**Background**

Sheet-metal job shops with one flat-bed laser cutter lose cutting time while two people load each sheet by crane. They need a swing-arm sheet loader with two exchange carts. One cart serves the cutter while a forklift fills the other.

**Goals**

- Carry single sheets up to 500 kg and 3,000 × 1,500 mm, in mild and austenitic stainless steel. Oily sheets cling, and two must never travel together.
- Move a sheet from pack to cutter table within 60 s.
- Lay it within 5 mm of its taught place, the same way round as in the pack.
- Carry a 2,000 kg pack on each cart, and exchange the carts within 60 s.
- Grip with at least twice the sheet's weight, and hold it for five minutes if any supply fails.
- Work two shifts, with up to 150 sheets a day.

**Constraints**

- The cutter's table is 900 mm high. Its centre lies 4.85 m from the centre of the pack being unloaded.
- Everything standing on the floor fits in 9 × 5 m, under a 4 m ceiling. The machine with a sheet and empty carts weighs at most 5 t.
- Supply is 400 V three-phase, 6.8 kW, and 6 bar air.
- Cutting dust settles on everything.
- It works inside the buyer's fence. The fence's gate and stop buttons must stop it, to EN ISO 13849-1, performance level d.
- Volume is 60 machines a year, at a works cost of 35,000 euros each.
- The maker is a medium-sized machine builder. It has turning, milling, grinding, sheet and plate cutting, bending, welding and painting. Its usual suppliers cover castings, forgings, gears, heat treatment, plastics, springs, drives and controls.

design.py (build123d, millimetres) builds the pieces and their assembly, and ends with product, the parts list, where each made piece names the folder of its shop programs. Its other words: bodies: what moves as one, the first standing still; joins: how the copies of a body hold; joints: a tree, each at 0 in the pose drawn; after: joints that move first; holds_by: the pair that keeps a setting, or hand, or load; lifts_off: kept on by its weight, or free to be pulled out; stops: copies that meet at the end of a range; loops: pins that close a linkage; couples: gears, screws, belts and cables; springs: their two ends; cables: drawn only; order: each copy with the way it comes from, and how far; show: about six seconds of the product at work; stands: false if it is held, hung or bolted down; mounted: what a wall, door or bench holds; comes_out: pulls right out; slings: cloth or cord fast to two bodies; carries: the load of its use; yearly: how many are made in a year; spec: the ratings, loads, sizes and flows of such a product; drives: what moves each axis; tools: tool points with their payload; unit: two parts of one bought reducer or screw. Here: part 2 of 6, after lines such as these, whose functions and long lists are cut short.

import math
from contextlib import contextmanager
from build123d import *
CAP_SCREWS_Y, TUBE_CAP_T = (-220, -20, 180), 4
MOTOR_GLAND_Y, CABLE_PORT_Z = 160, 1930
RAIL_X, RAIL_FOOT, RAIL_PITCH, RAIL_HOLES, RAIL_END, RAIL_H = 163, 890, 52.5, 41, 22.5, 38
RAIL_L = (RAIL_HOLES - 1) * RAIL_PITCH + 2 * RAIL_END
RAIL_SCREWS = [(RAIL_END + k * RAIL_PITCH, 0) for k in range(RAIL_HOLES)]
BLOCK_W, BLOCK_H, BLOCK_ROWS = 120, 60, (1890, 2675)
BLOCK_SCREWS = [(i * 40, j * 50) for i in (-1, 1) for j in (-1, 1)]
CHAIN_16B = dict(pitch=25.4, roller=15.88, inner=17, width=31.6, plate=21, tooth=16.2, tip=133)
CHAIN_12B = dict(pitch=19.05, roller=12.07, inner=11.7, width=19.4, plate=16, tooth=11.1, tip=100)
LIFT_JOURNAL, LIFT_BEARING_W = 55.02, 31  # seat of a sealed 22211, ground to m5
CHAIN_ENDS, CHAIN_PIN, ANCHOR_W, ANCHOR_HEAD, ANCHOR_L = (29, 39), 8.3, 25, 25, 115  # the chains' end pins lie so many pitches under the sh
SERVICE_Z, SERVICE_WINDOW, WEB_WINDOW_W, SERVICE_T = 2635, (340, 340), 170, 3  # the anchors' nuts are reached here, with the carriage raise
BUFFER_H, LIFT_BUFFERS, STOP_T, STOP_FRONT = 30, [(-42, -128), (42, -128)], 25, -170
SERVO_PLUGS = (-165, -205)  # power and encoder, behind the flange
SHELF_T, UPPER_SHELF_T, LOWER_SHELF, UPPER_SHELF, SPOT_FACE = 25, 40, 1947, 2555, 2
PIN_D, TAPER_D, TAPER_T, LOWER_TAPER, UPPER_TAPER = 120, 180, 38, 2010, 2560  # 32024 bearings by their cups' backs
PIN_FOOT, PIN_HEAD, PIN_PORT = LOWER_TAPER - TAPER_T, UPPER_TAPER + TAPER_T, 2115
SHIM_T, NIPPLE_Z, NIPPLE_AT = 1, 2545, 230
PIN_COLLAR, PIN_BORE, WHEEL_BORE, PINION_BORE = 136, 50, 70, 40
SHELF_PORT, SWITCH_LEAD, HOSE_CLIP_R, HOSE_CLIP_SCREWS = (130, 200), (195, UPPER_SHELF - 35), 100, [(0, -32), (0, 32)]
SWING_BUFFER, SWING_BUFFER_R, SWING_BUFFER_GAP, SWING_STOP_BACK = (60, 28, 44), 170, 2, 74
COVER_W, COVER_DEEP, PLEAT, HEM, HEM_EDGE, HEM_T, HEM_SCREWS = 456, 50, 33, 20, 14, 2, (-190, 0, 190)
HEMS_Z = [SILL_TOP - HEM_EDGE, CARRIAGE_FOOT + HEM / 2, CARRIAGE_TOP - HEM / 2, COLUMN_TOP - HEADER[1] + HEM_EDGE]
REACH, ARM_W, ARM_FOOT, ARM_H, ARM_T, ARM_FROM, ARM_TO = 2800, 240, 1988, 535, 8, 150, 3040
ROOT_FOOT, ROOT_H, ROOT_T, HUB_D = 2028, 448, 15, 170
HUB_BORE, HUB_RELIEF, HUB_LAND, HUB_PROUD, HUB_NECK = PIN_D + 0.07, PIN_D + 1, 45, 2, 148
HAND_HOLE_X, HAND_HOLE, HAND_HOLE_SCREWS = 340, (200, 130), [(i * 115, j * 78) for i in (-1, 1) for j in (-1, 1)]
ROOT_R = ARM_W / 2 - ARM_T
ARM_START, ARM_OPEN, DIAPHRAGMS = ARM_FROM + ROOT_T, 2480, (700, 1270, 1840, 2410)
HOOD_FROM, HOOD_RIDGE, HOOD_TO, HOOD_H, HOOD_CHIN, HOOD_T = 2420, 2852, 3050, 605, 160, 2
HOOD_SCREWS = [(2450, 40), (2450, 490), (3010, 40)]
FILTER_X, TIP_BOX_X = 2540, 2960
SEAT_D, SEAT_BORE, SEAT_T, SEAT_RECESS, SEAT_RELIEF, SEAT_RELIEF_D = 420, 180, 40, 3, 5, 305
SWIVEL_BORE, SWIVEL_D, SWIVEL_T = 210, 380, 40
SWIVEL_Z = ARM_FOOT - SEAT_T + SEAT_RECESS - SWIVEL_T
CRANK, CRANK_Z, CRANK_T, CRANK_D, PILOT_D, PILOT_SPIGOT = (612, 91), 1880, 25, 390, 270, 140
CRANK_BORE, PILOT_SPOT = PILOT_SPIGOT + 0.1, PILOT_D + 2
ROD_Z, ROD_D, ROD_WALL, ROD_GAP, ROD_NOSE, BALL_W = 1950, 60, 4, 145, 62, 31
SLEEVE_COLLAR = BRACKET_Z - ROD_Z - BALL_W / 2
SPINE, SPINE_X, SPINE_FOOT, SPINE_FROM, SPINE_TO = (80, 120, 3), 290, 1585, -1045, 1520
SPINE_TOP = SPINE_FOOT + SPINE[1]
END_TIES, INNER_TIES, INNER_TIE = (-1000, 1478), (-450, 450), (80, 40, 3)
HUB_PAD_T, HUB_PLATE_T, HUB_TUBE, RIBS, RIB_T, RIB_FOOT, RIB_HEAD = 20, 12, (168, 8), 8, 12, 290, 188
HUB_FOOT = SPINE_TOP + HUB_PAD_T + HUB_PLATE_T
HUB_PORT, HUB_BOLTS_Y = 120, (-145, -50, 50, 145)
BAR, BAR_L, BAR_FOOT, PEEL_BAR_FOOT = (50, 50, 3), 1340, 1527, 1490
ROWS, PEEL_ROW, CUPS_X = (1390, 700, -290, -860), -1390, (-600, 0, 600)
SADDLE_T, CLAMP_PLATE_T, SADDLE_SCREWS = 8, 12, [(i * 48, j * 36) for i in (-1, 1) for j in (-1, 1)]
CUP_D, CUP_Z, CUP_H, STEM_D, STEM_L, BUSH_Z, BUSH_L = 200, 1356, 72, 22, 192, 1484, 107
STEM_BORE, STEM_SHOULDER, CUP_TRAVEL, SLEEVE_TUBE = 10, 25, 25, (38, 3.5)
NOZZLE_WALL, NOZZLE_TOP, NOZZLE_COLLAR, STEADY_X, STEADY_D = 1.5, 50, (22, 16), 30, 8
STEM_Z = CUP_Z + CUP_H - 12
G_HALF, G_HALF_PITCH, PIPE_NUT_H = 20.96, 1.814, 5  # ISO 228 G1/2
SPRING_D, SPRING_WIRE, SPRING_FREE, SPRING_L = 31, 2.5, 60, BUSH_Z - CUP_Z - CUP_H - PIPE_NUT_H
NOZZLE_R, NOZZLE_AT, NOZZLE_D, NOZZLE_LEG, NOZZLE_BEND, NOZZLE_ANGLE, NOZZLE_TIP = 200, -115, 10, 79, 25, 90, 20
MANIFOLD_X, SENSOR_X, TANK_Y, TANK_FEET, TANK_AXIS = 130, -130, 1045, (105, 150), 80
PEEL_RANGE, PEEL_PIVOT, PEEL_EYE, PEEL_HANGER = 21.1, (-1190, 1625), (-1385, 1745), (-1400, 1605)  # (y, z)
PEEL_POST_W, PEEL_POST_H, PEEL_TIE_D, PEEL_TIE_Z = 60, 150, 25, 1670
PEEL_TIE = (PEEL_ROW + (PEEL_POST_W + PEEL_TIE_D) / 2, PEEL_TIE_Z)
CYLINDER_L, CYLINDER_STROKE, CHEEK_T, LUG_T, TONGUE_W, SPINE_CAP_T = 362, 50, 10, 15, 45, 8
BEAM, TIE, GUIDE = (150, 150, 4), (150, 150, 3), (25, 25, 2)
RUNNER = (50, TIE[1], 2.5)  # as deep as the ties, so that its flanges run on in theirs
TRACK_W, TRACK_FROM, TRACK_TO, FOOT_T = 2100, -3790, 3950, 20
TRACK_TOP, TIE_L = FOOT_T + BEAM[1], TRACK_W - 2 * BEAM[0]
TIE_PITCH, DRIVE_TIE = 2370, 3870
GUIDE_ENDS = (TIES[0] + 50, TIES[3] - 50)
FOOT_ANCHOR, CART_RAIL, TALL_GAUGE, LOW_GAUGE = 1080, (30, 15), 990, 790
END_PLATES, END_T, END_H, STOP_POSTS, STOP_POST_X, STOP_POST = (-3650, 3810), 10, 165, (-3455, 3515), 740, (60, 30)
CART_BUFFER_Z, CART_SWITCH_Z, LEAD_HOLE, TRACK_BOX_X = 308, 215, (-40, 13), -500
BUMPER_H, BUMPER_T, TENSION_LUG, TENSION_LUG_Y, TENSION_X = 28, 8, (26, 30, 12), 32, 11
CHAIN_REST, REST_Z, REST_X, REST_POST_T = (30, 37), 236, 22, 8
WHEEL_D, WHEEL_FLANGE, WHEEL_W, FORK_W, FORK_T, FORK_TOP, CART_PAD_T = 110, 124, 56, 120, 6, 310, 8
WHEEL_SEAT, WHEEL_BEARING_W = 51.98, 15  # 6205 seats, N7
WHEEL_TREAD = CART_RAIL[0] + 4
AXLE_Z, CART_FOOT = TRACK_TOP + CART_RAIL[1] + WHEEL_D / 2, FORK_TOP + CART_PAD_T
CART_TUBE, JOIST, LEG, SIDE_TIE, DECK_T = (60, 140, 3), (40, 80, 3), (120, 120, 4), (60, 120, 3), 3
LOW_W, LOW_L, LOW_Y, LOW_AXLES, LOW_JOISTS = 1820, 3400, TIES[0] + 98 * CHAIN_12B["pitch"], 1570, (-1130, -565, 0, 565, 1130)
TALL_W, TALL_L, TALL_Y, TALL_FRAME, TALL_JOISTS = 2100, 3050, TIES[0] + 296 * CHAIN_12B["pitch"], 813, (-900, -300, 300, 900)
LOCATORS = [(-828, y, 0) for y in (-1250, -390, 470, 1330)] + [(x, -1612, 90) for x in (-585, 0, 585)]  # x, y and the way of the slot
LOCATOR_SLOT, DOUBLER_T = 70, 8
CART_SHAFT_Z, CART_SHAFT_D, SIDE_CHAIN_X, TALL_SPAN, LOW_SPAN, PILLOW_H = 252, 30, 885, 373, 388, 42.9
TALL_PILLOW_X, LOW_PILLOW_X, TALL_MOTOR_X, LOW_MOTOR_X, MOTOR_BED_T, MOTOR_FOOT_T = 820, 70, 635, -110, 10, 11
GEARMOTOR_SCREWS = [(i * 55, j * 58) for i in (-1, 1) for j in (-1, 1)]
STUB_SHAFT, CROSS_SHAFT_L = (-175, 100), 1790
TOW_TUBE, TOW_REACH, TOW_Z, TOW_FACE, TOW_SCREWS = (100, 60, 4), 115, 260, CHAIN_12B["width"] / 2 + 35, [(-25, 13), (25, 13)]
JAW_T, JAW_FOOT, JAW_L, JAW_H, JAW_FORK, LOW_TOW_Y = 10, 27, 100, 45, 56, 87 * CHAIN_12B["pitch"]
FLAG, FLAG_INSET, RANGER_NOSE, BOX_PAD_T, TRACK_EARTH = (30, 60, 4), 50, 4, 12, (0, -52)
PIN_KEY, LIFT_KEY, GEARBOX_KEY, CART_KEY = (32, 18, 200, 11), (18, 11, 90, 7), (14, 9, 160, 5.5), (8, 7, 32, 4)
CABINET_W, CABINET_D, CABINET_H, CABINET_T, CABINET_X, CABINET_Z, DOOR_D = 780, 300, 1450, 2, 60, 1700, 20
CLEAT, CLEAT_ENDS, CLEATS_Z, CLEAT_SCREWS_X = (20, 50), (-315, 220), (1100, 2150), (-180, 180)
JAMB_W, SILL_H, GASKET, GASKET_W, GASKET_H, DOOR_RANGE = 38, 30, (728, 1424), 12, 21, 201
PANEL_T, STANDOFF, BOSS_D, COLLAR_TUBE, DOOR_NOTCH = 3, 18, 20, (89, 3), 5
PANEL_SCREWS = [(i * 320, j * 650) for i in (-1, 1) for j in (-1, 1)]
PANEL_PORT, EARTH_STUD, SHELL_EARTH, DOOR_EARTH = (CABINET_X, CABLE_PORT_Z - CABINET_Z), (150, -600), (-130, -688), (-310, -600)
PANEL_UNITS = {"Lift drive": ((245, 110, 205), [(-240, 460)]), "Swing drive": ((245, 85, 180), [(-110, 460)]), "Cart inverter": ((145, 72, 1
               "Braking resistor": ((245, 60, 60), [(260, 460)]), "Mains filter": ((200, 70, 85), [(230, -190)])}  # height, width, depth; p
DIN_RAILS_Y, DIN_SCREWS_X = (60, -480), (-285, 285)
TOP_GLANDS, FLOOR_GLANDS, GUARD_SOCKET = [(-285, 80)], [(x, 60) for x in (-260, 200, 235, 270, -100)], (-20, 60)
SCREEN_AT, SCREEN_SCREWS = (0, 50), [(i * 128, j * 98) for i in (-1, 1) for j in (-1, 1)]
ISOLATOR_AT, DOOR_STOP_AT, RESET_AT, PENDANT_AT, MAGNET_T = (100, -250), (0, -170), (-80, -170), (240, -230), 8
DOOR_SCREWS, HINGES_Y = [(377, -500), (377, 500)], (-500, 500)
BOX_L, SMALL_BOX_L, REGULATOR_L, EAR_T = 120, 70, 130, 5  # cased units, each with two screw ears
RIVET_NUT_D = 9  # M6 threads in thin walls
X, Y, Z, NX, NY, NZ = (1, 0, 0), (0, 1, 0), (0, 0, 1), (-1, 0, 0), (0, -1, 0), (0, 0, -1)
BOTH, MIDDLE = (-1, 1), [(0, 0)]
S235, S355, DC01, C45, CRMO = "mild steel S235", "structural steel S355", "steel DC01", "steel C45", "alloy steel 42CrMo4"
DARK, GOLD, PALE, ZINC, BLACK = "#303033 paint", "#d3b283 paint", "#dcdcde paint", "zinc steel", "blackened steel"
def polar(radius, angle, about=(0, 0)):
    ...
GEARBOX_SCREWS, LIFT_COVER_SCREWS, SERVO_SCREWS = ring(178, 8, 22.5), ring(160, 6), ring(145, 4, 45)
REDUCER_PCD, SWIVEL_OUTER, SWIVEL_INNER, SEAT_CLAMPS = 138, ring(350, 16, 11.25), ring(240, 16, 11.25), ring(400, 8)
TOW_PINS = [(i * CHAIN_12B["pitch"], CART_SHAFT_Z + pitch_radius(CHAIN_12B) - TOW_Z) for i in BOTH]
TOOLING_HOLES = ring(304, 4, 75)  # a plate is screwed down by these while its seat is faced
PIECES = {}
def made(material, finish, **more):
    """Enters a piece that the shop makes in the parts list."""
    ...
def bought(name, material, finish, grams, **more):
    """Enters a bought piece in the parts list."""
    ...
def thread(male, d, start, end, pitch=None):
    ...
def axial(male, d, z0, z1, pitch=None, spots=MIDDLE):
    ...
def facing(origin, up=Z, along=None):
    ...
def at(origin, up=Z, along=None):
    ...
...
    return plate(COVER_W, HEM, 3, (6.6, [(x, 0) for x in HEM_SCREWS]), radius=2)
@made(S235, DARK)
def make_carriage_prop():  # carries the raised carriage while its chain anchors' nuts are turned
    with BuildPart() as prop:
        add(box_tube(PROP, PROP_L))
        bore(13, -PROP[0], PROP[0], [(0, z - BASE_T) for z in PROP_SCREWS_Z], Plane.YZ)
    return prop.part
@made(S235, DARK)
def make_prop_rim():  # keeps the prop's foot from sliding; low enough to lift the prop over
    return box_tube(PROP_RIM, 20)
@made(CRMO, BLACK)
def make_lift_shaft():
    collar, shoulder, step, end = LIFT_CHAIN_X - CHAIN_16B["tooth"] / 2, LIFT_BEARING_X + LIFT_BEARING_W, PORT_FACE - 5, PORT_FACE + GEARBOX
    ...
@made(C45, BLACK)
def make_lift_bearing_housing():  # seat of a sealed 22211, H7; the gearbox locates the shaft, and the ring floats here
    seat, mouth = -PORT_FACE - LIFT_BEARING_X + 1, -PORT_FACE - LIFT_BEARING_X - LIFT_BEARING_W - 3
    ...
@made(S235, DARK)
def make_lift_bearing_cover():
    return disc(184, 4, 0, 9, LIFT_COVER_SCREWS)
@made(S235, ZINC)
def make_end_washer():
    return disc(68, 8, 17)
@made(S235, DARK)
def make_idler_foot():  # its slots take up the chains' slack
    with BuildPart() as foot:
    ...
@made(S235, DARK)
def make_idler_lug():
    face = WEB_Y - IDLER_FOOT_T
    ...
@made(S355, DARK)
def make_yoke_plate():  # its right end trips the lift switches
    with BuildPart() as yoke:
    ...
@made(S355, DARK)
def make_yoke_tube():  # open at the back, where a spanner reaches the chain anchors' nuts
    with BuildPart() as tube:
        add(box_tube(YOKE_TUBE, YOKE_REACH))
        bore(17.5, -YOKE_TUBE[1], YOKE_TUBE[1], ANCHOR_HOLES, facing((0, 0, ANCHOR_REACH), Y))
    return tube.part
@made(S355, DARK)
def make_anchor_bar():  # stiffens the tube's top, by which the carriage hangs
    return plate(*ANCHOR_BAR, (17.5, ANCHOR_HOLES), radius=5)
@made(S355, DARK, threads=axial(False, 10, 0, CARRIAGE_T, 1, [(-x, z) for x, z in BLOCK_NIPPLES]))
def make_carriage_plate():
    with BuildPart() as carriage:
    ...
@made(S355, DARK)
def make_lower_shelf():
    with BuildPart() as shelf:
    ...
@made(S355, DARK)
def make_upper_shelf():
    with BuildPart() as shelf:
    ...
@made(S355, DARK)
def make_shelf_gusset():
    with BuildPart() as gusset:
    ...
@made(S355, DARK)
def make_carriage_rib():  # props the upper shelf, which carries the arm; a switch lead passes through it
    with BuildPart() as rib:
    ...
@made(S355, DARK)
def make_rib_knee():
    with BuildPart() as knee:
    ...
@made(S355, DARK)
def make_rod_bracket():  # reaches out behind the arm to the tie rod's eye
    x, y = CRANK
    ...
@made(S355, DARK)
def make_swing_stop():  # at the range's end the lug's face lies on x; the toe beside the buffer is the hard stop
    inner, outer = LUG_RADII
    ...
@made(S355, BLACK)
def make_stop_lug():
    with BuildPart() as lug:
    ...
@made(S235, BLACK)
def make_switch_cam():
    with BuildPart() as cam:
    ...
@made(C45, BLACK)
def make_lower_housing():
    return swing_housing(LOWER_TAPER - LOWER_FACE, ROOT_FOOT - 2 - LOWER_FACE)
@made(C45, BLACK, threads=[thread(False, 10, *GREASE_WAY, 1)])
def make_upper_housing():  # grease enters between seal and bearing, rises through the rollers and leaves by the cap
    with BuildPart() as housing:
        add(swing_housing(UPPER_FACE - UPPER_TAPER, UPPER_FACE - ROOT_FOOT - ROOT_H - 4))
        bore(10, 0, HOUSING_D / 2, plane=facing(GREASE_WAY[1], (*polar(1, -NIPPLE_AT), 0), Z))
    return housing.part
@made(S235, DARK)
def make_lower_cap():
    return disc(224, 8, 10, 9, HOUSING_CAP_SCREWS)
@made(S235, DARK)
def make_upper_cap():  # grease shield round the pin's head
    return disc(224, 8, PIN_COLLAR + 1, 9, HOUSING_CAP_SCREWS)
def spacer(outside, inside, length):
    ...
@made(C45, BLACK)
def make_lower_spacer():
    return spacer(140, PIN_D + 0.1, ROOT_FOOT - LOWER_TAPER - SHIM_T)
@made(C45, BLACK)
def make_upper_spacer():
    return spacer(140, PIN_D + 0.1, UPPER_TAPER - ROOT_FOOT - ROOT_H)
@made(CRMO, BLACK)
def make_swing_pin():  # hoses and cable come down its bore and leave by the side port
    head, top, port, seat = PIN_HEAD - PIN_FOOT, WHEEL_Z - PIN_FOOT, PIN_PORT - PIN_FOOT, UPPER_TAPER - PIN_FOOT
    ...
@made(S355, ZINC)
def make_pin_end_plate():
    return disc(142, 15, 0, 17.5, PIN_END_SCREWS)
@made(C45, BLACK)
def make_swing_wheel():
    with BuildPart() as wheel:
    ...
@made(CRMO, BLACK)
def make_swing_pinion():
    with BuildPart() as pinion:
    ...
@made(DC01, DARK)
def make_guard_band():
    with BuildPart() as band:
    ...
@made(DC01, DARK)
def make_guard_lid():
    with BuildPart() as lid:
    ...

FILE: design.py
# ---------------------------------------------------------------- Arm

@made(S355, GOLD)
def make_arm_hub():  # it bears on the pin by a land at each end, which is bored and faced after welding
    shoulder = HUB_PROUD + ROOT_T
    end = [(HUB_RELIEF, HUB_LAND), (HUB_BORE, HUB_LAND), (HUB_BORE, 0, 2), (HUB_NECK, 0, 1), (HUB_NECK, shoulder), (HUB_D, shoulder)]
    with BuildPart() as hub:
        turned(*end, *[(d, ROOT_H - z, *chamfer) for d, z, *chamfer in reversed(end)])
        hub_keyway(PIN_KEY, PIN_D, 0, ROOT_H)
        bore(PIN_BORE, 0, HUB_D, plane=facing((0, 0, PIN_PORT - ROOT_FOOT), X))
    return hub.part


def root_corners(r):
    """Half of the root's eight-sided back."""
    facet = r * math.tan(math.radians(22.5))
    return [(ARM_FROM, r), (-facet, r), (-r, facet)]


def root_line():
    r = ROOT_R - ARM_T / 2
    return bent_line(root_corners(r) + [(-r, 0)], 14)


@made(S235, GOLD)
def make_root_shell():
    with BuildPart() as shell:
        extrude(sheet_section(root_line(), ARM_T), amount=ROOT_H - 2 * HUB_PROUD, dir=Z)
    return shell.part


@made(S355, GOLD)
def make_root_plate():
    half = root_corners(ROOT_R - ARM_T)
    with BuildPart() as root:
        with BuildSketch() as shape:
            outline(*half, *[(x, -y) for x, y in reversed(half)])
            fillet([v for v in shape.vertices() if v.X < 0], 14)
            holes(HUB_NECK + 0.4)
        extrude(amount=ROOT_T)
    return root.part


@made(S355, GOLD)
def make_root_wall():
    return plate(ARM_W, ARM_H, ROOT_T, (110, [(0, PIN_PORT - ARM_FOOT - ARM_H / 2)]))


@made(S355, GOLD)
def make_arm_side():
    with BuildPart() as side:
        with BuildSketch():
            outline((ARM_START, 0), (ARM_TO, 0), (ARM_TO, HOOD_CHIN), (HOOD_RIDGE + 20, ARM_H), (ARM_START, ARM_H))
            holes(6, HOOD_SCREWS)
        extrude(amount=ARM_T)
    return side.part


@made(S355, GOLD)
def make_arm_top():
    return plate(ARM_OPEN - ARM_START, 2 * ROOT_R, ARM_T)


@made(S355, GOLD)
def make_arm_bottom():
    with BuildPart() as bottom:
        with BuildSketch():
            rectangle(ARM_START, ARM_TO, -ROOT_R, ROOT_R)
            holes(130, [(REACH, 0)])
            with Locations((HAND_HOLE_X, 0)):
                RectangleRounded(*HAND_HOLE, 40, mode=Mode.SUBTRACT)
                holes(6, HAND_HOLE_SCREWS)
            holes(6, ears(BOX_L, (FILTER_X, 0), 90) + ears(BOX_L, (TIP_BOX_X, 0), 90))
        extrude(amount=ARM_T)
    return bottom.part


@made(S235, GOLD)
def make_hand_cover():  # the hoses are drawn out of the pin and fed along the arm here
    return plate(HAND_HOLE[0] + 55, HAND_HOLE[1] + 50, SERVICE_T, (6.6, HAND_HOLE_SCREWS), radius=10)


@made(S235, GOLD)
def make_diaphragm():
    with BuildPart() as diaphragm:
        with BuildSketch() as shape:
            Rectangle(2 * ROOT_R, ARM_H - 2 * ARM_T)
            chamfer(shape.vertices(), 15)
            SlotOverall(400, 130, rotation=90, mode=Mode.SUBTRACT)
        extrude(amount=6)
    return diaphragm.part


@made(S355, DARK)
def make_swivel_seat():
    with BuildPart() as seat:
        add(disc(SEAT_D, SEAT_T, SEAT_BORE, 12, SWIVEL_OUTER))
        bore(SWIVEL_D + 0.1, SEAT_T - SEAT_RECESS, SEAT_T)
        bore(6.6, 0, SEAT_T, SEAT_CLAMPS)  # tooling holes
        bore(SEAT_RELIEF_D, SEAT_T - SEAT_RELIEF, SEAT_T)
    return seat.part


HOOD_CORNERS = [(HOOD_FROM, HOOD_H), (HOOD_RIDGE, HOOD_H), (HOOD_TO, HOOD_CHIN), (HOOD_TO, 0)]


@made(DC01, GOLD)
def make_hood_cheek():
    with BuildPart() as cheek:
        with BuildSketch():
            outline((HOOD_FROM, 0), *reversed(HOOD_CORNERS), radius=4)
            holes(6.6, HOOD_SCREWS)
        extrude(amount=HOOD_T)
    return cheek.part


def hood_line():
    inset = 3
    return bent_line([(HOOD_FROM + inset, ARM_H + 1), (HOOD_FROM + inset, HOOD_H - inset), (HOOD_RIDGE - 2, HOOD_H - inset), (HOOD_TO - inset, HOOD_CHIN - 1), (HOOD_TO - inset, 0)], 3)


@made(DC01, GOLD)
def make_hood_band():
    with BuildPart() as band:
        extrude(sheet_section(hood_line(), HOOD_T), amount=ARM_W, dir=Z)
    return band.part


# ---------------------------------------------------------------- Tie rod and hub

@made(S235, DARK)
def make_tie_tube():
    return round_tube((ROD_D, ROD_WALL), REACH - 2 * ROD_GAP)


@made(S355, DARK, threads=axial(False, 24, ROD_GAP - ROD_NOSE, 38, 2))
def make_tie_nose():
    end = ROD_GAP - ROD_NOSE
    with BuildPart() as nose:
        turned((22, -25), (51.7, -25, 1), (51.7, 0), (ROD_D, 0, 1), (ROD_D, 8), (40, 20), (40, end, 1), (24, end), (24, 38), (22, 38))
    return nose.part


@made(C45, ZINC)
def make_eye_sleeve():  # carries a rod end's ball, bore 25 H7
    end = SLEEVE_COLLAR + BALL_W - 0.5
    with BuildPart() as sleeve:
        turned((16.5, 0), (38, 0, 0.5), (38, SLEEVE_COLLAR - 6), (30, SLEEVE_COLLAR), (24.97, SLEEVE_COLLAR), (24.97, end, 1), (16.5, end))
    return sleeve.part


@made(S355, DARK)
def make_crank_flange():
    way = math.degrees(math.atan2(CRANK[1], CRANK[0]))
    with BuildPart() as crank:
        with BuildSketch():
            Circle(CRANK_D / 2)
            outline(polar(90, way - 90), polar(35, way - 85, CRANK), polar(35, way + 85, CRANK), polar(90, way + 90))
            with Locations(CRANK):
                Circle(35)
            holes(CRANK_BORE)
            holes(13.5, SWIVEL_INNER)
            holes(6.6, TOOLING_HOLES)
            holes(16, [CRANK])
        extrude(amount=CRANK_T)
        bore(PILOT_SPOT, CRANK_T - SPOT_FACE, CRANK_T)
    return crank.part


@made(C45, BLACK)
def make_pilot_ring():  # centres the hub in the swivel bearing's bore
    top = SWIVEL_Z - CRANK_Z - CRANK_T + SPOT_FACE
    with BuildPart() as pilot:
        turned((120, -8, 2), (PILOT_SPIGOT, -8, 1), (PILOT_SPIGOT, 0), (PILOT_D, 0, 0.5), (PILOT_D, top, 0.5), (SWIVEL_BORE - 0.05, top), (SWIVEL_BORE - 0.05, top + 8, 1), (120, top + 8, 2))
        bore(13.5, 0, top, SWIVEL_INNER)
    return pilot.part


@made(S355, DARK)
def make_hub_tube():
    return round_tube(HUB_TUBE, CRANK_Z - HUB_FOOT)


@made(S235, DARK)
def make_hub_rib():
    inner, high = HUB_TUBE[0] / 2, CRANK_Z - HUB_FOOT
    with BuildPart() as rib:
        with BuildSketch():
            outline((inner + 12, 0), (RIB_FOOT, 0), (RIB_FOOT, 6), (RIB_HEAD, high), (inner + 12, high), (inner, high - 12), (inner, 12))
            outline((150, 20), (250, 20), (180, 120), (150, 120), radius=10, mode=Mode.SUBTRACT)
        extrude(amount=RIB_T)
    return rib.part


@made(S355, DARK)
def make_hub_plate():
    with BuildPart() as foot:
        with BuildSketch():
            Circle(RIB_FOOT + 10)
            RectangleRounded(2 * SPINE_X + SPINE[0], 350, 10)
            holes(HUB_PORT)
            holes(26, SWIVEL_INNER)  # the key reaches the swivel's screws through these
            holes(17.5, [(i * SPINE_X, y) for i in BOTH for y in HUB_BOLTS_Y])
            holes(12, [(i * SPINE_X, 0) for i in BOTH])
        extrude(amount=HUB_PLATE_T)
    return foot.part


# ---------------------------------------------------------------- Cup frame

@made(S355, DARK)
def make_spine():
    return box_tube(SPINE, SPINE_TO - SPINE_FROM)


@made(S235, DARK)
def make_spine_cap():
    return plate(SPINE[0], SPINE[1], SPINE_CAP_T, radius=6)


@made(S235, DARK)
def make_end_tie():
    return box_tube(SPINE, 2 * SPINE_X - SPINE[0])


@made(S235, DARK)
def make_inner_tie():
    with BuildPart() as tie:
        add(box_tube(INNER_TIE, 2 * SPINE_X - SPINE[0]))
        bore(RIVET_NUT_D, -INNER_TIE[2], 0, ears(BOX_L, (0, -130), 90), facing((0, INNER_TIE[1] / 2, 0), Y))
    return tie.part


@made(S235, DARK)
def make_hub_pad():
    return plate(60, 350, HUB_PAD_T, (16, [(0, y) for y in HUB_BOLTS_Y]), (12, MIDDLE))


@made(S235, DARK)
def make_tank_strap():
    return plate(2 * SPINE_X, 50, SADDLE_T, (8, [(i * TANK_FEET[0], 0) for i in BOTH]))


@made(S235, DARK)
def make_cross_bar():
    with BuildPart() as bar:
        add(box_tube(BAR, BAR_L))
        bore(30.5, -BAR[1], BAR[1], [(0, x) for x in CUPS_X], facing((0, 0, BAR_L / 2), Y))
        bore(STEADY_D + 1, -BAR[1], 0, [(0, x - STEADY_X) for x in CUPS_X], facing((0, 0, BAR_L / 2), Y))
        bore(RIVET_NUT_D, -BAR[2], 0, ears(SMALL_BOX_L, (0, MANIFOLD_X), 90), facing((BAR[0] / 2, 0, BAR_L / 2), X))
    return bar.part


@made(S235, DARK)
def make_saddle():
    return plate(122, 98, SADDLE_T, (8, SADDLE_SCREWS), radius=5)


@made(S235, DARK)
def make_clamp_plate():
    return plate(122, 98, CLAMP_PLATE_T, (9, SADDLE_SCREWS), radius=5)


@made(S235, DARK)
def make_sensor_tab():
    return plate(50, 110, 5, (18.5, [(0, -30)]), radius=5)


@made("stainless steel 304", "stainless steel", threads=axial(True, G_HALF, 0, 18, G_HALF_PITCH) + axial(True, G_HALF, STEM_L, STEM_L - 18, G_HALF_PITCH))
def make_cup_stem():  # hollow, G1/2 at both ends; its shoulder meets the bush before the spring closes
    end, shank, shoulder = [(STEM_BORE, 0), (G_HALF, 0, 1.5), (G_HALF, 18), (18, 18), (18, 22)], STEM_D - 0.07, BUSH_Z - CUP_TRAVEL - STEM_Z
    with BuildPart() as stem:
        turned(*end, (STEM_SHOULDER, 22), (STEM_SHOULDER, shoulder), (shank, shoulder), (shank, STEM_L - 22), *[(p[0], STEM_L - p[1], *p[2:]) for p in reversed(end)])
    return stem.part


@made("brass C360", "brass", threads=axial(True, 30, BUSH_L, BUSH_L - 16, 1.5))
def make_stem_bush():
    with BuildPart() as bush:
        turned((STEM_D, 0), (38, 0, 0.5), (38, 6, 0.5), (30, 6), (30, BUSH_L - 19), (27.5, BUSH_L - 19), (27.5, BUSH_L - 16), (30, BUSH_L - 16), (30, BUSH_L, 1), (STEM_D, BUSH_L))
    return bush.part


@made(S235, DARK)
def make_bush_sleeve():
    return round_tube(SLEEVE_TUBE, BAR_FOOT - PEEL_BAR_FOOT)


@made("spring steel", "steel")
def make_stem_spring():
    return disc(SPRING_D, SPRING_L, SPRING_D - 2 * SPRING_WIRE)


@made(S235, DARK, threads=axial(False, G_HALF, 0, PIPE_NUT_H, G_HALF_PITCH))
def make_nozzle_arm():
    with BuildPart() as arm:
        with BuildSketch():
            with Locations((NOZZLE_R / 2, 0)):
                SlotCenterToCenter(NOZZLE_R, 30)
            Circle(24)
            with Locations(Rot(0, 0, -NOZZLE_AT) * Pos(STEADY_X / 2, 0)):
                SlotCenterToCenter(STEADY_X, 20)
            holes(G_HALF)
            holes(STEADY_D + 0.2, [polar(STEADY_X, -NOZZLE_AT)])
            holes(NOZZLE_D + 0.2, [(NOZZLE_R, 0)])
        extrude(amount=PIPE_NUT_H)
    return arm.part


@made(S235, DARK)
def make_nozzle_collar():  # its set screw holds the nozzle at the height and heading that suit the sheet
    with BuildPart() as collar:
        add(disc(*NOZZLE_COLLAR, NOZZLE_D + 0.2))
        bore(6, 0, NOZZLE_COLLAR[0], plane=facing((0, 0, NOZZLE_COLLAR[1] - 6), X))
    return collar.part


@made(S235, DARK)
def make_steady_pin():  # slides in the cross bar, so that the nozzle stays aimed at the sheet's edge
    return disc(STEADY_D, 75)


@made(S235, DARK)
def make_air_nozzle():  # blows level, 18 above the cup's lip, where the seam under the peeled edge stands
    with BuildPart() as nozzle:
        with BuildLine(Plane.XZ) as path:
            leg = Line((0, 0), (0, -NOZZLE_LEG))
            bend = CenterArc((-NOZZLE_BEND, -NOZZLE_LEG), NOZZLE_BEND, 0, -NOZZLE_ANGLE)
            Line(bend @ 1, bend @ 1 + (bend % 1) * NOZZLE_TIP)
        with BuildSketch():
            Circle(NOZZLE_D / 2)
            holes(NOZZLE_D - 2 * NOZZLE_WALL)
        sweep(path=path.wire())
    return nozzle.part


@made(S235, DARK)
def make_peel_tongue():
    with BuildPart() as tongue:
        block(-30, SPINE_FROM - SPINE_CAP_T - PEEL_PIVOT[0], -30, 30, 0, TONGUE_W)
        bore(20, 0, TONGUE_W)
    return tongue.part


@made(S235, DARK)
def make_peel_cheek():
    eye, hanger, tie = [(y - PEEL_PIVOT[0], z - PEEL_PIVOT[1]) for y, z in (PEEL_EYE, PEEL_HANGER, PEEL_TIE)]
    with BuildPart() as cheek:
        with BuildSketch():
            outline((35, -32), (35, 22), (-185, 147), (-222, 147), (-232, -48), (-185, -48), (-160, -5), (-25, -32), radius=10)
            holes(16, [(0, 0), eye, hanger])
            holes(PEEL_TIE_D + 0.3, [tie])
        extrude(amount=CHEEK_T)
    return cheek.part


@made(S235, DARK)
def make_peel_tie():  # joins the four cheeks; the posts lean on it while the row is down
    return disc(PEEL_TIE_D, 2 * (SPINE_X + CHEEK_T) + BAR[0])


@made(S235, DARK)
def make_peel_post():  # hangs from the levers, so that the cups rise plumb and don't slide on the sheet
    middle, foot = PEEL_ROW - PEEL_HANGER[0], PEEL_BAR_FOOT + BAR[1] - PEEL_HANGER[1]
    with BuildPart() as post:
        block(middle - PEEL_POST_W / 2, middle + PEEL_POST_W / 2, foot, foot + PEEL_POST_H, 0, TONGUE_W)
        bore(20, 0, TONGUE_W)
    return post.part


@made(S235, DARK)
def make_cylinder_lug():
    with BuildPart() as lug:
        with BuildSketch():
            Circle(17)
            outline((-17, 0), (-17, SPINE_TOP - PEEL_EYE[1]), (55, SPINE_TOP - PEEL_EYE[1]), polar(17, 40))
            holes(16)
        extrude(amount=LUG_T)
    return lug.part


@made(C45, ZINC)
def make_eye_spacer():
    return spacer(22, 16.2, 14.3)


# ---------------------------------------------------------------- Track

@made(S235, DARK)
def make_track_beam():  # butt-welded from two lengths
    return box_tube(BEAM, (TRACK_TO - TRACK_FROM) / 2 - BEAM[2])


@made(S235, DARK)
def make_beam_cap():
    return plate(*BEAM, radius=8)


@made(S235, DARK)
def make_track_tie():
    return box_tube(TIE, TIE_L)


@made(S235, DARK)
def make_runner():
    return box_tube(RUNNER, TIE_PITCH - TIE[0])


@made(S355, DARK)
def make_outer_rail():
    return plate(*CART_RAIL, (END_PLATES[1] - END_PLATES[0]) / 2 - 15)


@made(S355, DARK)
def make_inner_rail():
    return plate(*CART_RAIL, (STOP_POSTS[1] - STOP_POSTS[0]) / 2 - 25)


@made(S235, DARK)
def make_chain_guide():
    return box_tube(GUIDE, (GUIDE_ENDS[1] - GUIDE_ENDS[0]) / 2)


@made(S235, DARK)
def make_track_foot():
    with BuildPart() as foot:
        with BuildSketch():
            rectangle(-200, 28, -35, 35, 5)
            holes(18)
        extrude(amount=FOOT_T)
    return foot.part


STOP_HOLES = (10, [(0, CART_BUFFER_Z - TRACK_TOP - END_H / 2)]), (18.5, [(0, CART_SWITCH_Z - TRACK_TOP - END_H / 2)])


@made(S235, DARK)
def make_end_plate():
    shift = TALL_GAUGE - (TRACK_W - BEAM[0]) / 2
    return plate(114, END_H, END_T, *[(d, [(x, spots[0][1])]) for (d, spots), x in zip(STOP_HOLES, (shift, shift - FLAG_INSET))], (12.5, [(LEAD_HOLE[0], LEAD_HOLE[1] - END_H / 2)]))


@made(S235, DARK)
def make_end_cheek():
    with BuildPart() as cheek:
        with BuildSketch():
            outline((0, 0), (135, 0), (135, END_H - 30), (105, END_H), (0, END_H))
        extrude(amount=END_T)
    return cheek.part


@made(S235, DARK)
def make_stop_post():
    return plate(STOP_POST[0], END_H, STOP_POST[1], *STOP_HOLES)


@made(S235, DARK)
def make_stop_brace():  # spreads a buffer's blow over the tie's whole width
    with BuildPart() as brace:
        with BuildSketch():
            outline((0, 0), (105, 0), (105, 12), (0, 55))
        extrude(amount=END_T)
    return brace.part


@made(S235, DARK)
def make_idler_post():  # its slot takes up the chain's slack
    with BuildPart() as post:
        with BuildSketch():
            outline((-68, TRACK_TOP - CART_SHAFT_Z), (68, TRACK_TOP - CART_SHAFT_Z), (45, 30), (-45, 30))
            SlotOverall(55, 20.5, mode=Mode.SUBTRACT)
        extrude(amount=END_T)
    return post.part


@made(S235, DARK)
def make_tension_lug():  # its screw pushes the idler along the slot, to 1500 N in each run
    return plate(*TENSION_LUG, (10, [(TENSION_X - TENSION_LUG[0] / 2, 0)]))


@made(S235, DARK)
def make_rest_post():
    with BuildPart() as post:
        with BuildSketch():
            outline((-50, TRACK_TOP - REST_Z), (50, TRACK_TOP - REST_Z), (15, 14), (-15, 14))
            holes(8)
        extrude(amount=REST_POST_T)
    return post.part


RISER_H = CART_SHAFT_Z - PILLOW_H - TRACK_TOP
PILLOW_BOLTS = [(-60.5, 0), (60.5, 0)]  # UCP206


@made(S235, DARK)
def make_bearing_riser():
    return plate(165, 50, RISER_H, (12, PILLOW_BOLTS))


@made(S235, DARK)
def make_motor_bed():
    return plate(140, 140, MOTOR_BED_T, (8, GEARMOTOR_SCREWS), radius=5)


@made(S235, DARK)
def make_box_pad():
    return plate(160, 130, BOX_PAD_T, (6, ears(BOX_L)), (8, [TRACK_EARTH]), radius=5)


CART_HUB = 35
SPROCKET_KEY_SHIFT = (CART_HUB - CHAIN_12B["tooth"]) / 2
CROSS_KEYS = [-SIDE_CHAIN_X + SPROCKET_KEY_SHIFT, SIDE_CHAIN_X - SPROCKET_KEY_SHIFT, TALL_MOTOR_X]
STUB_KEYS = [-SPROCKET_KEY_SHIFT, LOW_MOTOR_X]


def cart_shaft(start, end, keys):
    with BuildPart() as shaft:
        boss(CART_SHAFT_D, start, end)  # bright bar, h9
        keyway(CART_KEY, CART_SHAFT_D, keys)
    return shaft.part


@made(C45, DARK)
def make_cross_shaft():
    return cart_shaft(-CROSS_SHAFT_L / 2, CROSS_SHAFT_L / 2, CROSS_KEYS)


@made(C45, BLACK)
def make_stub_shaft():
    return cart_shaft(*STUB_SHAFT, STUB_KEYS)


# ---------------------------------------------------------------- Carts

@made(S235, DARK)
def make_low_side():
    return box_tube(CART_TUBE, LOW_L, mitred=True)


@made(S235, DARK)
def make_low_end():
    return box_tube(CART_TUBE, LOW_W, mitred=True)


@made(S235, DARK)
def make_low_joist():
    return box_tube(JOIST, LOW_W - 2 * CART_TUBE[0])


@made(S235, PALE)
def make_low_deck():
    with BuildPart() as deck:
        with BuildSketch():
            RectangleRounded(LOW_W - 8, LOW_L - 8, 3)
            with Locations(*[Pos(x, y) * Rot(0, 0, way) * Pos(LOCATOR_SLOT / 2, 0) for x, y, way in LOCATORS]):
                SlotCenterToCenter(LOCATOR_SLOT, 17, mode=Mode.SUBTRACT)
        extrude(amount=DECK_T)
    return deck.part


@made(S235, PALE)
def make_slot_doubler():
    with BuildPart() as doubler:
        with BuildSketch():
            rectangle(-20, LOCATOR_SLOT + 30, -35, 35, 5)
            with Locations((LOCATOR_SLOT / 2, 0)):
                SlotCenterToCenter(LOCATOR_SLOT, 17, mode=Mode.SUBTRACT)
        extrude(amount=DOUBLER_T)
    return doubler.part


@made(C45, BLACK, threads=axial(True, 16, -32, -5))
def make_locating_pin():
    with BuildPart() as pin:
        turned((0, -32), (16, -32, 1.5), (16, -5), (13, -5), (13, 0), (30, 0, 0.5), (30, 150, 2), (0, 150))
    return pin.part


@made(S235, DARK)
def make_tall_side():
    return box_tube(CART_TUBE, TALL_L, mitred=True)


@made(S235, DARK)
def make_tall_end():
    return box_tube(CART_TUBE, TALL_W, mitred=True)


@made(S235, DARK)
def make_tall_joist():
    return box_tube(JOIST, TALL_W - 2 * CART_TUBE[0])


@made(S235, PALE)
def make_tall_deck():
    return plate(TALL_W - 8, TALL_L - 8, DECK_T, radius=3)


@made(S235, DARK)
def make_cart_leg():
    return box_tube(LEG, TALL_FRAME - CART_PAD_T - CART_FOOT)


@made(S235, DARK)
def make_leg_pad():
    return plate(LEG[0], LEG[1], CART_PAD_T, radius=8)


@made(S235, DARK)
def make_side_tie():
    return box_tube(SIDE_TIE, TALL_L - 2 * LEG[1])


CORNER_PAD = (195, 210)


@made(S235, DARK)
def make_corner_pad():
    return plate(*CORNER_PAD, CART_PAD_T, radius=5)


def fork_line():
    side, top = (FORK_W - FORK_T) / 2, FORK_TOP - AXLE_Z - FORK_T / 2
    return bent_line([(-side, -40), (-side, top), (side, top), (side, -40)], 11)


@made(S235, DARK)
def make_wheel_fork():
    with BuildPart() as fork:
        extrude(sheet_section(fork_line(), FORK_T), amount=FORK_W, dir=Z)
        bore(25.3, -FORK_W, FORK_W, plane=facing((0, 0, FORK_W / 2), X))
    return fork.part


@made(S235, DARK)
def make_switch_flag():  # the target of a distance switch
    return plate(*FLAG, radius=3)


@made(S235, DARK)
def make_bumper_plate():  # with the pad over it, it covers a buffer's whole face
    with BuildPart() as bumper:
        with BuildSketch() as shape:
            Rectangle(FORK_W - 2 * FORK_T, BUMPER_H)
            fillet(shape.vertices().group_by(Axis.Y)[-1], 8)
        extrude(amount=BUMPER_T)
    return bumper.part


def rail_wheel(*rim):
    floor = WHEEL_W / 2 - WHEEL_BEARING_W
    half = [(46, floor), (WHEEL_SEAT, floor), (WHEEL_SEAT, WHEEL_W / 2, 0.5), *rim]
    with BuildPart() as wheel:
        turned(*half, *[(p[0], -p[1], *p[2:]) for p in reversed(half)])
    return wheel.part


@made(C45, BLACK)
def make_cart_wheel():  # two of these guide a cart on its left rail
    return rail_wheel((WHEEL_FLANGE, WHEEL_W / 2, 1), (WHEEL_FLANGE, WHEEL_TREAD / 2 + 2.5), (WHEEL_D, WHEEL_TREAD / 2))


@made(C45, BLACK)
def make_plain_wheel():  # on the right rail, which may lie 13 off its gauge
    return rail_wheel((WHEEL_D, WHEEL_W / 2, 1))


AXLE_FLATS = 30


@made(C45, BLACK, threads=axial(True, 20, -84, -63))
def make_wheel_axle():
    head = FORK_W / 2
    with BuildPart() as axle:
        turned((0, -84), (20, -84, 1.5), (20, -63), (16.5, -63), (16.5, -59), (24.98, -59), (24.98, head), (36, head, 0.5), (36, head + 8, 1), (0, head + 8))
        with Locations(*[(i * (AXLE_FLATS / 2 + 5), 0, head + 8) for i in BOTH]):
            Box(10, 40, 12, mode=Mode.SUBTRACT)
    return axle.part


@made(C45, BLACK)
def make_wheel_spacer():
    return spacer(32, 25.3, WHEEL_W - 2 * WHEEL_BEARING_W)


@made(S235, DARK)
def make_tow_arm():
    return box_tube(TOW_TUBE, TOW_REACH)


@made(S235, DARK)
def make_tow_cap():
    return plate(TOW_TUBE[0], TOW_TUBE[1], TUBE_CAP_T, radius=2 * TOW_TUBE[2])


def tow_outline():
    """Beside the chain it is short, so that the next riveted pins lie outside it."""
    rectangle(-JAW_L / 2, JAW_L / 2, 0, JAW_FOOT)
    rectangle(-JAW_FORK / 2, JAW_FORK / 2, 0, JAW_H)


@made(S235, DARK)
def make_tow_block():
    with BuildPart() as tow:
        with BuildSketch():
            tow_outline()
            holes(8, TOW_SCREWS)
        extrude(amount=TOW_FACE - CHAIN_12B["width"] / 2)
        tapped(5, 12, [(x, -y) for x, y in TOW_PINS], facing((0, 0, 0), NZ))
    return tow.part


@made(C45, BLACK)
def make_tow_jaw():  # with the tow block it forks the chain's two end links, and a screw passes through the bush of each
    with BuildPart() as jaw:
        with BuildSketch():
            tow_outline()
        extrude(amount=JAW_T)
        block(-JAW_L / 2, JAW_L / 2, 0, JAW_FOOT, 0, JAW_T + CHAIN_12B["width"])
        bore(9, 0, 40, TOW_SCREWS)
        bore(15, 0, 9, TOW_SCREWS)
        bore(5.3, 0, JAW_T, TOW_PINS)
    return jaw.part


# ---------------------------------------------------------------- Cabinet

@made(S235, DARK)
def make_cabinet_cleat():  # the upper one stands out past the column's left side
    with BuildPart() as cleat:
        with BuildSketch():
            rectangle(*CLEAT_ENDS, -CLEAT[1] / 2, CLEAT[1] / 2)
            holes(10, [(x, 0) for x in CLEAT_SCREWS_X])
        extrude(amount=CLEAT[0])
    return cleat.part


@made(S235, DARK)
def make_cable_collar():
    return round_tube(COLLAR_TUBE, CLEAT[0])


def cabinet_line():
    x, back, front = (CABINET_W - CABINET_T) / 2, CABINET_T / 2, CABINET_D - CABINET_T / 2
    return bent_line([(JAMB_W - x, front), (-x, front), (-x, back), (x, back), (x, front), (x - JAMB_W, front)], 3)


CABINET_FLOOR = CABINET_Z - CABINET_H / 2 + CABINET_T


@made(DC01, DARK)
def make_cabinet_shell():
    back = facing((-CABINET_X, 0, -CABINET_FLOOR), NY)
    with BuildPart() as shell:
        extrude(sheet_section(cabinet_line(), CABINET_T), amount=CABINET_H - 2 * CABINET_T, dir=Z)
        bore(11, -CABINET_T, 0, [(x, z) for x in CLEAT_SCREWS_X for z in CLEATS_Z], back)
        bore(83, -CABINET_T, 0, [(0, CABLE_PORT_Z)], back)
    return shell.part


@made(DC01, DARK)
def make_cabinet_roof():
    return plate(CABINET_W, CABINET_D, CABINET_T, (20.5, [(x, y - CABINET_D / 2) for x, y in TOP_GLANDS]), radius=4)


@made(DC01, DARK)
def make_cabinet_floor():
    return plate(CABINET_W, CABINET_D, CABINET_T, (20.5, [(x, y - CABINET_D / 2) for x, y in (*FLOOR_GLANDS, GUARD_SOCKET)]), radius=4)


@made(DC01, DARK)
def make_door_sill():  # with the shell's two jambs, two of these frame the opening for the gasket
    return plate(CABINET_W - CABINET_T - 2 * JAMB_W, SILL_H, CABINET_T)


@made(S235, DARK)
def make_cabinet_boss():
    return disc(BOSS_D, STANDOFF, 8)


def door_line(across):
    edge = (across - CABINET_T) / 2
    return bent_line([(-edge, -DOOR_D), (-edge, -CABINET_T / 2), (edge, -CABINET_T / 2), (edge, -DOOR_D)], 3)


FAN_AT, INLET_AT, FAN_D, FAN_SCREWS = (0, 580), (0, -560), 114, [(i * 52.5, j * 52.5) for i in BOTH for j in BOTH]

@made(DC01, DARK)
def make_cabinet_door():
    with BuildPart() as door:
        extrude(Plane.XZ * sheet_section(door_line(CABINET_W), CABINET_T), amount=CABINET_H / 2 - DOOR_NOTCH, both=True)
        extrude(Plane.YZ * sheet_section(door_line(CABINET_H), CABINET_T), amount=CABINET_W / 2 - DOOR_NOTCH, both=True)
        with BuildSketch():
            with Locations(SCREEN_AT):
                RectangleRounded(236, 176, 3)
            with Locations(FAN_AT, INLET_AT):
                Circle(FAN_D / 2)
        extrude(amount=-CABINET_T, mode=Mode.SUBTRACT)
        for (x, y), pattern in ((SCREEN_AT, SCREEN_SCREWS), (FAN_AT, FAN_SCREWS), (INLET_AT, FAN_SCREWS)):
            bore(4.5, -CABINET_T, 0, [(x + across, y + up) for across, up in pattern])
        bore(22.4, -CABINET_T, 0, [ISOLATOR_AT, DOOR_STOP_AT, RESET_AT])
        bore(9, -CABINET_T, 0, DOOR_SCREWS)
    return door.part


PANEL_UNIT_SCREWS = [ear for size, spots in PANEL_UNITS.values() for spot in spots for ear in ears(size[0], spot, 90)] + ears(SMALL_BOX_L, ISOLATOR_AT, 90)
DIN_SCREWS = [(x, y) for y in DIN_RAILS_Y for x in DIN_SCREWS_X]


@made("galvanised steel DX51D", ZINC)
def make_mounting_panel():
    return plate(690, 1350, PANEL_T, (9, PANEL_SCREWS + [EARTH_STUD]), (83, [PANEL_PORT]), (RIVET_NUT_D, PANEL_UNIT_SCREWS + DIN_SCREWS), radius=5)


# ---------------------------------------------------------------- Bought: guides, bearings, seals

GUIDE_45 = "roller profile rail and flanged carriage 45, 2145 long, 92 kN"


def rail_section(play):
    half = [(22.5 + play, 0), (22.5 + play, 14), (16 + play, 20), (16 + play, 25), (22.5 + play, 31), (22.5 + play, 34), (18, RAIL_H + play)]
    with BuildSketch(Plane.YZ) as section:
        outline(*half, *[(-y, z) for y, z in reversed(half)])
    return section.sketch


@bought(GUIDE_45, "bearing steel", "ground steel", 21400)
def make_lift_rail():
    with BuildPart() as rail:
        extrude(rail_section(0), amount=RAIL_L)
        with Locations(*[(x, y, RAIL_H) for x, y in RAIL_SCREWS]):
            CounterBoreHole(7, 10, 17, RAIL_H)
    return rail.part


@bought(GUIDE_45, "bearing steel", "ground steel", 3400, threads=axial(False, 12, BLOCK_H, BLOCK_H - 20, spots=BLOCK_SCREWS))
def make_guide_block():
    with BuildPart() as guide:
        block(-53, 53, -BLOCK_W / 2, BLOCK_W / 2, BLOCK_H - 20, BLOCK_H)
        block(-53, 53, -43, 43, 8, BLOCK_H)
        block(-76.5, 76.5, -42, 42, 8, BLOCK_H - 3)  # end caps with wipers
        extrude(rail_section(0.05), amount=80, both=True, mode=Mode.SUBTRACT)
        bore(12, BLOCK_H - 20, BLOCK_H, BLOCK_SCREWS)
    return guide.part


TAPER = "taper roller bearing 32024, 120 x 180 x 38"


@bought(TAPER, "bearing steel 100Cr6", "ground steel", 1100)
def make_taper_cup():
    with BuildPart() as cup:
        turned((158, 0), (TAPER_D, 0, 1.5), (TAPER_D, 29), (175, 29))
    return cup.part


@bought(TAPER, "bearing steel 100Cr6", "ground steel", 2200)
def make_taper_cone():  # with its rollers and cage as one ring
    with BuildPart() as cone:
        turned((PIN_D, 0, 1), (142, 0), (142, 4), (159.1, 2), (174.9, 29), (152, 33), (152, TAPER_T), (PIN_D, TAPER_T, 2))
    return cone.part


@bought("shaft seal 140 x 170 x 12, NBR", "rubber NBR", "black rubber", 110)
def make_lip_seal():  # drawn as fitted: its case is 0.3 over the bore, and a garter spring presses its lip
    with BuildPart() as seal:
        turned((170, 0), (170, 12), (165, 12), (165, 2.5), (147, 2.5), (146, 10), (140, 10), (140, 8), (143, 0))
    return seal.part


@bought("laminated peel shim 120 x 140 x 2, in leaves of 0.05", "steel", "steel", 32)
def make_preload_shim():  # peeled on assembly until the taper bearings have 0.05 of preload
    return disc(140, SHIM_T, PIN_D + 0.2)


LIFT_BEARING = "sealed spherical roller bearing, self-aligning, 55 x 100 x 31"


@bought(LIFT_BEARING, "bearing steel 100Cr6", "ground steel", 660)
def make_lift_bearing_outer():
    with BuildPart() as race:
        turned((72, 0), (100, 0, 1), (100, LIFT_BEARING_W, 1), (72, LIFT_BEARING_W), (72, LIFT_BEARING_W - 6), (82, LIFT_BEARING_W / 2), (72, 6))
    return race.part


@bought(LIFT_BEARING, "bearing steel 100Cr6", "ground steel", 340)
def make_lift_bearing_inner():
    with BuildPart() as race:
        turned((55, 0, 1), (71.9, 0), (71.9, 6), (81.9, LIFT_BEARING_W / 2), (71.9, LIFT_BEARING_W - 6), (71.9, LIFT_BEARING_W), (55, LIFT_BEARING_W, 1))
    return race.part


PIECES["Wheel bearing outer"] = PIECES["Wheel bearing inner"] = {"bought": "BEARING 6205"}


def make_wheel_bearing_outer():
    return spacer(52, 33.7, 15)


def make_wheel_bearing_inner():
    return disc(33.6, 15, 25)


SWIVEL_BEARING = "bolted crossed roller bearing 210 x 380 x 40, sealed, inner ring tapped"


@bought(SWIVEL_BEARING, "bearing steel 100Cr6", "steel", 12300)
def make_swivel_outer():
    with BuildPart() as race:
        turned((298, 0), (SWIVEL_D, 0, 1), (SWIVEL_D, SWIVEL_T, 1), (298, SWIVEL_T), (298, 30), (318, 20), (298, 10))
        bore(14, 0, SWIVEL_T, SWIVEL_OUTER)
        bore(20, 0, 13, SWIVEL_OUTER)
    return race.part


@bought(SWIVEL_BEARING, "bearing steel 100Cr6", "steel", 9000, threads=axial(False, 12, 0, SWIVEL_T, spots=SWIVEL_INNER))
def make_swivel_inner():
    with BuildPart() as race:
        turned((SWIVEL_BORE, 0, 1), (297.9, 0), (297.9, 10), (317.9, 20), (297.9, 30), (297.9, SWIVEL_T), (SWIVEL_BORE, SWIVEL_T, 1))
        bore(12, 0, SWIVEL_T, SWIVEL_INNER)
    return race.part


ROD_END = "male rod end SA 25, M24 x 2, lined"


@bought(ROD_END, "zinc steel", ZINC, 481, threads=axial(True, 24, -94, -37, 2))
def make_rod_end():
    with BuildPart() as end:
        boss(60, -11, 11, plane=Plane.XZ)
        boss(24, -94, -32)
        boss(21, -32, -24)
        Sphere(21.47, mode=Mode.SUBTRACT)
    return end.part


@bought(ROD_END, "bearing steel", "chrome", 169)
def make_rod_end_ball():
    with BuildPart() as ball:
        Sphere(21.43, rotation=(90, 0, 0))
        Box(50, BALL_W, 50, mode=Mode.INTERSECT)
        bore(25, -20, 20, plane=Plane.XZ)
    return ball.part


@bought("flanged bronze bush 16 x 20 x 20, flange 28 x 2", "sintered bronze", "bronze", 22)
def make_peel_bush():
    with BuildPart() as bush:
        turned((16.05, -18), (20.02, -18, 0.5), (20.02, 0), (28, 0), (28, 2), (16.05, 2, 0.5))
    return bush.part


@bought("grease nipple M10 x 1, straight", "steel", ZINC, 8, threads=axial(True, 10, 0, -6, 1))
def make_grease_nipple():
    with BuildPart() as nipple:
        turned((0, -6), (10, -6), (10, 4), (5, 5), (5, 8), (6.5, 10), (4, 13), (0, 13))
        hexagon(11, 0, 4)
        bore(2, -6, 13)
    return nipple.part


def buffer(d, height, stud, length):
    with BuildPart() as rubber:
        turned((0, -length), (stud, -length), (stud, 0), (d, 0), (d, height, 2), (0, height))
    return rubber.part


@bought("rubber stop buffer 50 x 30, one stud M10", "rubber NR", "black rubber", 110, threads=axial(True, 10, 0, -15))
def make_buffer():
    return buffer(50, BUFFER_H, 10, 15)


@bought("polyurethane stop buffer 70 x 30, 90 Shore A, 30 kN, one stud M10", "TPU", "black rubber", 220, threads=axial(True, 10, 0, -15))
def make_lift_buffer():
    return buffer(70, BUFFER_H, 10, 15)


@bought("polyurethane stop buffer 60 x 28 x 36, 95 Shore A, 22 kN at 9 mm, on a steel back 8 thick, tapped M8", "TPU", "black rubber", 175, threads=axial(False, 8, 0, 8))
def make_swing_buffer():
    with BuildPart() as pad:
        add(plate(*SWING_BUFFER, radius=2))
        bore(8, 0, 9)
    return pad.part


@bought("chain anchor bolt for 16B-1, M16 x 90, class 10.9", "steel", BLACK, 270, threads=axial(True, 16, -ANCHOR_L, -ANCHOR_HEAD))
def make_chain_anchor():
    with BuildPart() as anchor:
        boss(CHAIN_16B["plate"], -ANCHOR_W / 2, ANCHOR_W / 2, plane=Plane.YZ)
        block(-ANCHOR_W / 2, ANCHOR_W / 2, -CHAIN_16B["plate"] / 2, CHAIN_16B["plate"] / 2, -ANCHOR_HEAD, 0)
        turned((0, -ANCHOR_L), (16, -ANCHOR_L, 1), (16, -ANCHOR_HEAD), (0, -ANCHOR_HEAD))
        bore(CHAIN_PIN + 0.05, -ANCHOR_W, ANCHOR_W, plane=Plane.YZ)
    return anchor.part


@bought("saddle clip for a hose bundle 46 x 20, two M6 inserts", "PA6", "black plastic", 40, threads=axial(False, 6, 0, 12, spots=HOSE_CLIP_SCREWS))
def make_hose_clip():
    with BuildPart() as clip:
        add(plate(25, 80, 26, radius=4))
        block(-15, 15, -23, 23, 0, 20, Mode.SUBTRACT)
        bore(6, 0, 12, HOSE_CLIP_SCREWS)
    return clip.part


@bought("rubber sleeve grommet 50 x 44 x 62", "rubber NBR", "black rubber", 35)
def make_port_liner():  # lines the side port of pin and hub, where the hoses turn
    with BuildPart() as liner:
        turned((44, -62, 1), (PIN_BORE + 0.2, -62, 1), (PIN_BORE + 0.2, 0), (60, 0), (60, 3, 1), (44, 3, 2))
    return liner.part


@bought("nylon spacer roller 30 x 37, bore 8.4", "PA6", "black plastic", 28)
def make_chain_rest():  # a slack upper run lies on it, clear of the lower one; the tow passes over it
    return disc(*CHAIN_REST, 8.4)


@bought("push-in hole plug 50", "LDPE", "black plastic", 12)
def make_oil_plug():  # the lift chains are oiled through its hole
    with BuildPart() as plug:
        turned((0, 9), (46, 9), (46, -16), (48, -16), (50.8, -12.5), (50.8, -12), (49.6, -12), (49.6, 0), (62, 0), (62, 12, 3), (0, 12))
    return plug.part


@bought("edge grommet for a 120 hole in 12 plate", "rubber EPDM", "black rubber", 60)
def make_hub_grommet():
    with BuildPart() as grommet:
        turned((108, -3, 1), (132, -3), (132, 0), (HUB_PORT, 0), (HUB_PORT, HUB_PLATE_T), (124, HUB_PLATE_T), (118, HUB_PLATE_T + 4), (108, HUB_PLATE_T + 4, 1))
    return grommet.part


def tube_plug(w, h, wall):  # its ribs are drawn squeezed to the tube's bore
    with BuildPart() as plug:
        add(plate(w, h, 4, radius=2 * wall))
        with BuildSketch():
            RectangleRounded(w - 2 * wall, h - 2 * wall, wall)
            Rectangle(w - 4 * wall, h - 4 * wall, mode=Mode.SUBTRACT)
        extrude(amount=-14)
    return plug.part


@bought("ribbed plug for square tube 50 x 50 x 3", "LDPE", "black plastic", 14)
def make_bar_plug():
    return tube_plug(*BAR)


@bought("ribbed plug for square tube 25 x 25 x 2", "LDPE", "black plastic", 4)
def make_guide_plug():
    return tube_plug(*GUIDE)


def pleated_cover(height):
    """Hem to hem along y, with the pleats toward +x."""
    folds = 2 * round((height - 2 * HEM) / PLEAT)
    back = [(0, 0), *[(COVER_DEEP * (k % 2), HEM + 2 + (height - 2 * HEM - 4) * k / folds) for k in range(folds + 1)], (0, height)]
    with BuildPart() as cover:
        with BuildSketch():
            outline(*back, *[(x - HEM_T, y) for x, y in reversed(back)])
        extrude(amount=COVER_W / 2, both=True)
        bore(6.6, -HEM_T, 0, [(y, z) for y in (HEM / 2, height - HEM / 2) for z in HEM_SCREWS], Plane.YZ)
    return cover.part


@bought("pleated way cover of coated fabric, 456 wide, 35 pleats 50 deep, 3200 drawn out", "fabric", "#1c1c1c fabric", 3000)
def make_lower_bellows():
    return pleated_cover(HEMS_Z[1] - HEMS_Z[0] + HEM)


@bought("pleated way cover of coated fabric, 456 wide, 18 pleats 50 deep, 1800 drawn out", "fabric", "#1c1c1c fabric", 1900)
def make_upper_bellows():
    return pleated_cover(HEMS_Z[3] - HEMS_Z[2] + HEM)


# ---------------------------------------------------------------- Bought: drives

LIFT_SERVO = "AC servo motor 400 V 3 kW, 9.55 N m, 3000 rpm, 130 flange, with spring brake and absolute encoder"
SWING_SERVO = "AC servo motor 400 V 2 kW, 6.37 N m, 3000 rpm, 130 flange, with spring brake and absolute encoder"


def servo_flange(z0, z1, plane=Plane.XY):
    with BuildSketch(plane.offset(z0)) as flange:
        Rectangle(130, 130)
        Circle(82.5, mode=Mode.INTERSECT)
    extrude(flange.sketch, amount=z1 - z0)


def servo_stator(length):
    with BuildPart() as motor:
        with BuildSketch() as section:
            Rectangle(130, 130)
            chamfer(section.vertices(), 41)
        extrude(amount=-185)
        servo_flange(-12, 0)
        turned((0, -length), (112, -length, 6), (112, -185), (0, -185))  # brake and encoder
        boss(110, 0, 5)
        boss(26, 50, 90, [(0, z) for z in SERVO_PLUGS], Plane.YZ)  # keyed M23 plugs
        bore(9, -12, 0, SERVO_SCREWS)
        bore(22.1, -200, 5)
        bore(71, -141, -29)
    return motor.part


def servo_rotor():
    with BuildPart() as rotor:
        turned((0, -199), (22, -199), (22, -140), (70, -140), (70, -30), (22, -30), (22, 55, 1), (0, 55))
        block(0, 13.5, -3, 3, 12, 52)  # key
    return rotor.part


@bought(LIFT_SERVO, "aluminium", "#3a3a40 paint", 9500)
def make_lift_stator():
    return servo_stator(255)


@bought(LIFT_SERVO, "steel", "steel", 3500)
def make_lift_rotor():
    return servo_rotor()


@bought(SWING_SERVO, "aluminium", "#3a3a40 paint", 7200)
def make_swing_stator():
    return servo_stator(230)


@bought(SWING_SERVO, "steel", "steel", 2800)
def make_swing_rotor():
    return servo_rotor()


INPUT_SCREW_Z = 24
INPUT_THREAD = [thread(False, 8, (-22.5, 0, INPUT_SCREW_Z), (-11, 0, INPUT_SCREW_Z))]


def motor_seat(plane, depth):
    """Pilot, screw holes and the input's room, in a face that takes a 130 servo."""
    bore(110.04, -6, 0, plane=plane)
    bore(45.1, -depth, 0, plane=plane)
    bore(8, -16, 0, SERVO_SCREWS, plane)
    bore(12, 0, 130, plane=Plane(plane.location * at((0, 0, -INPUT_SCREW_Z), NX)))  # the key reaches the input's screw here
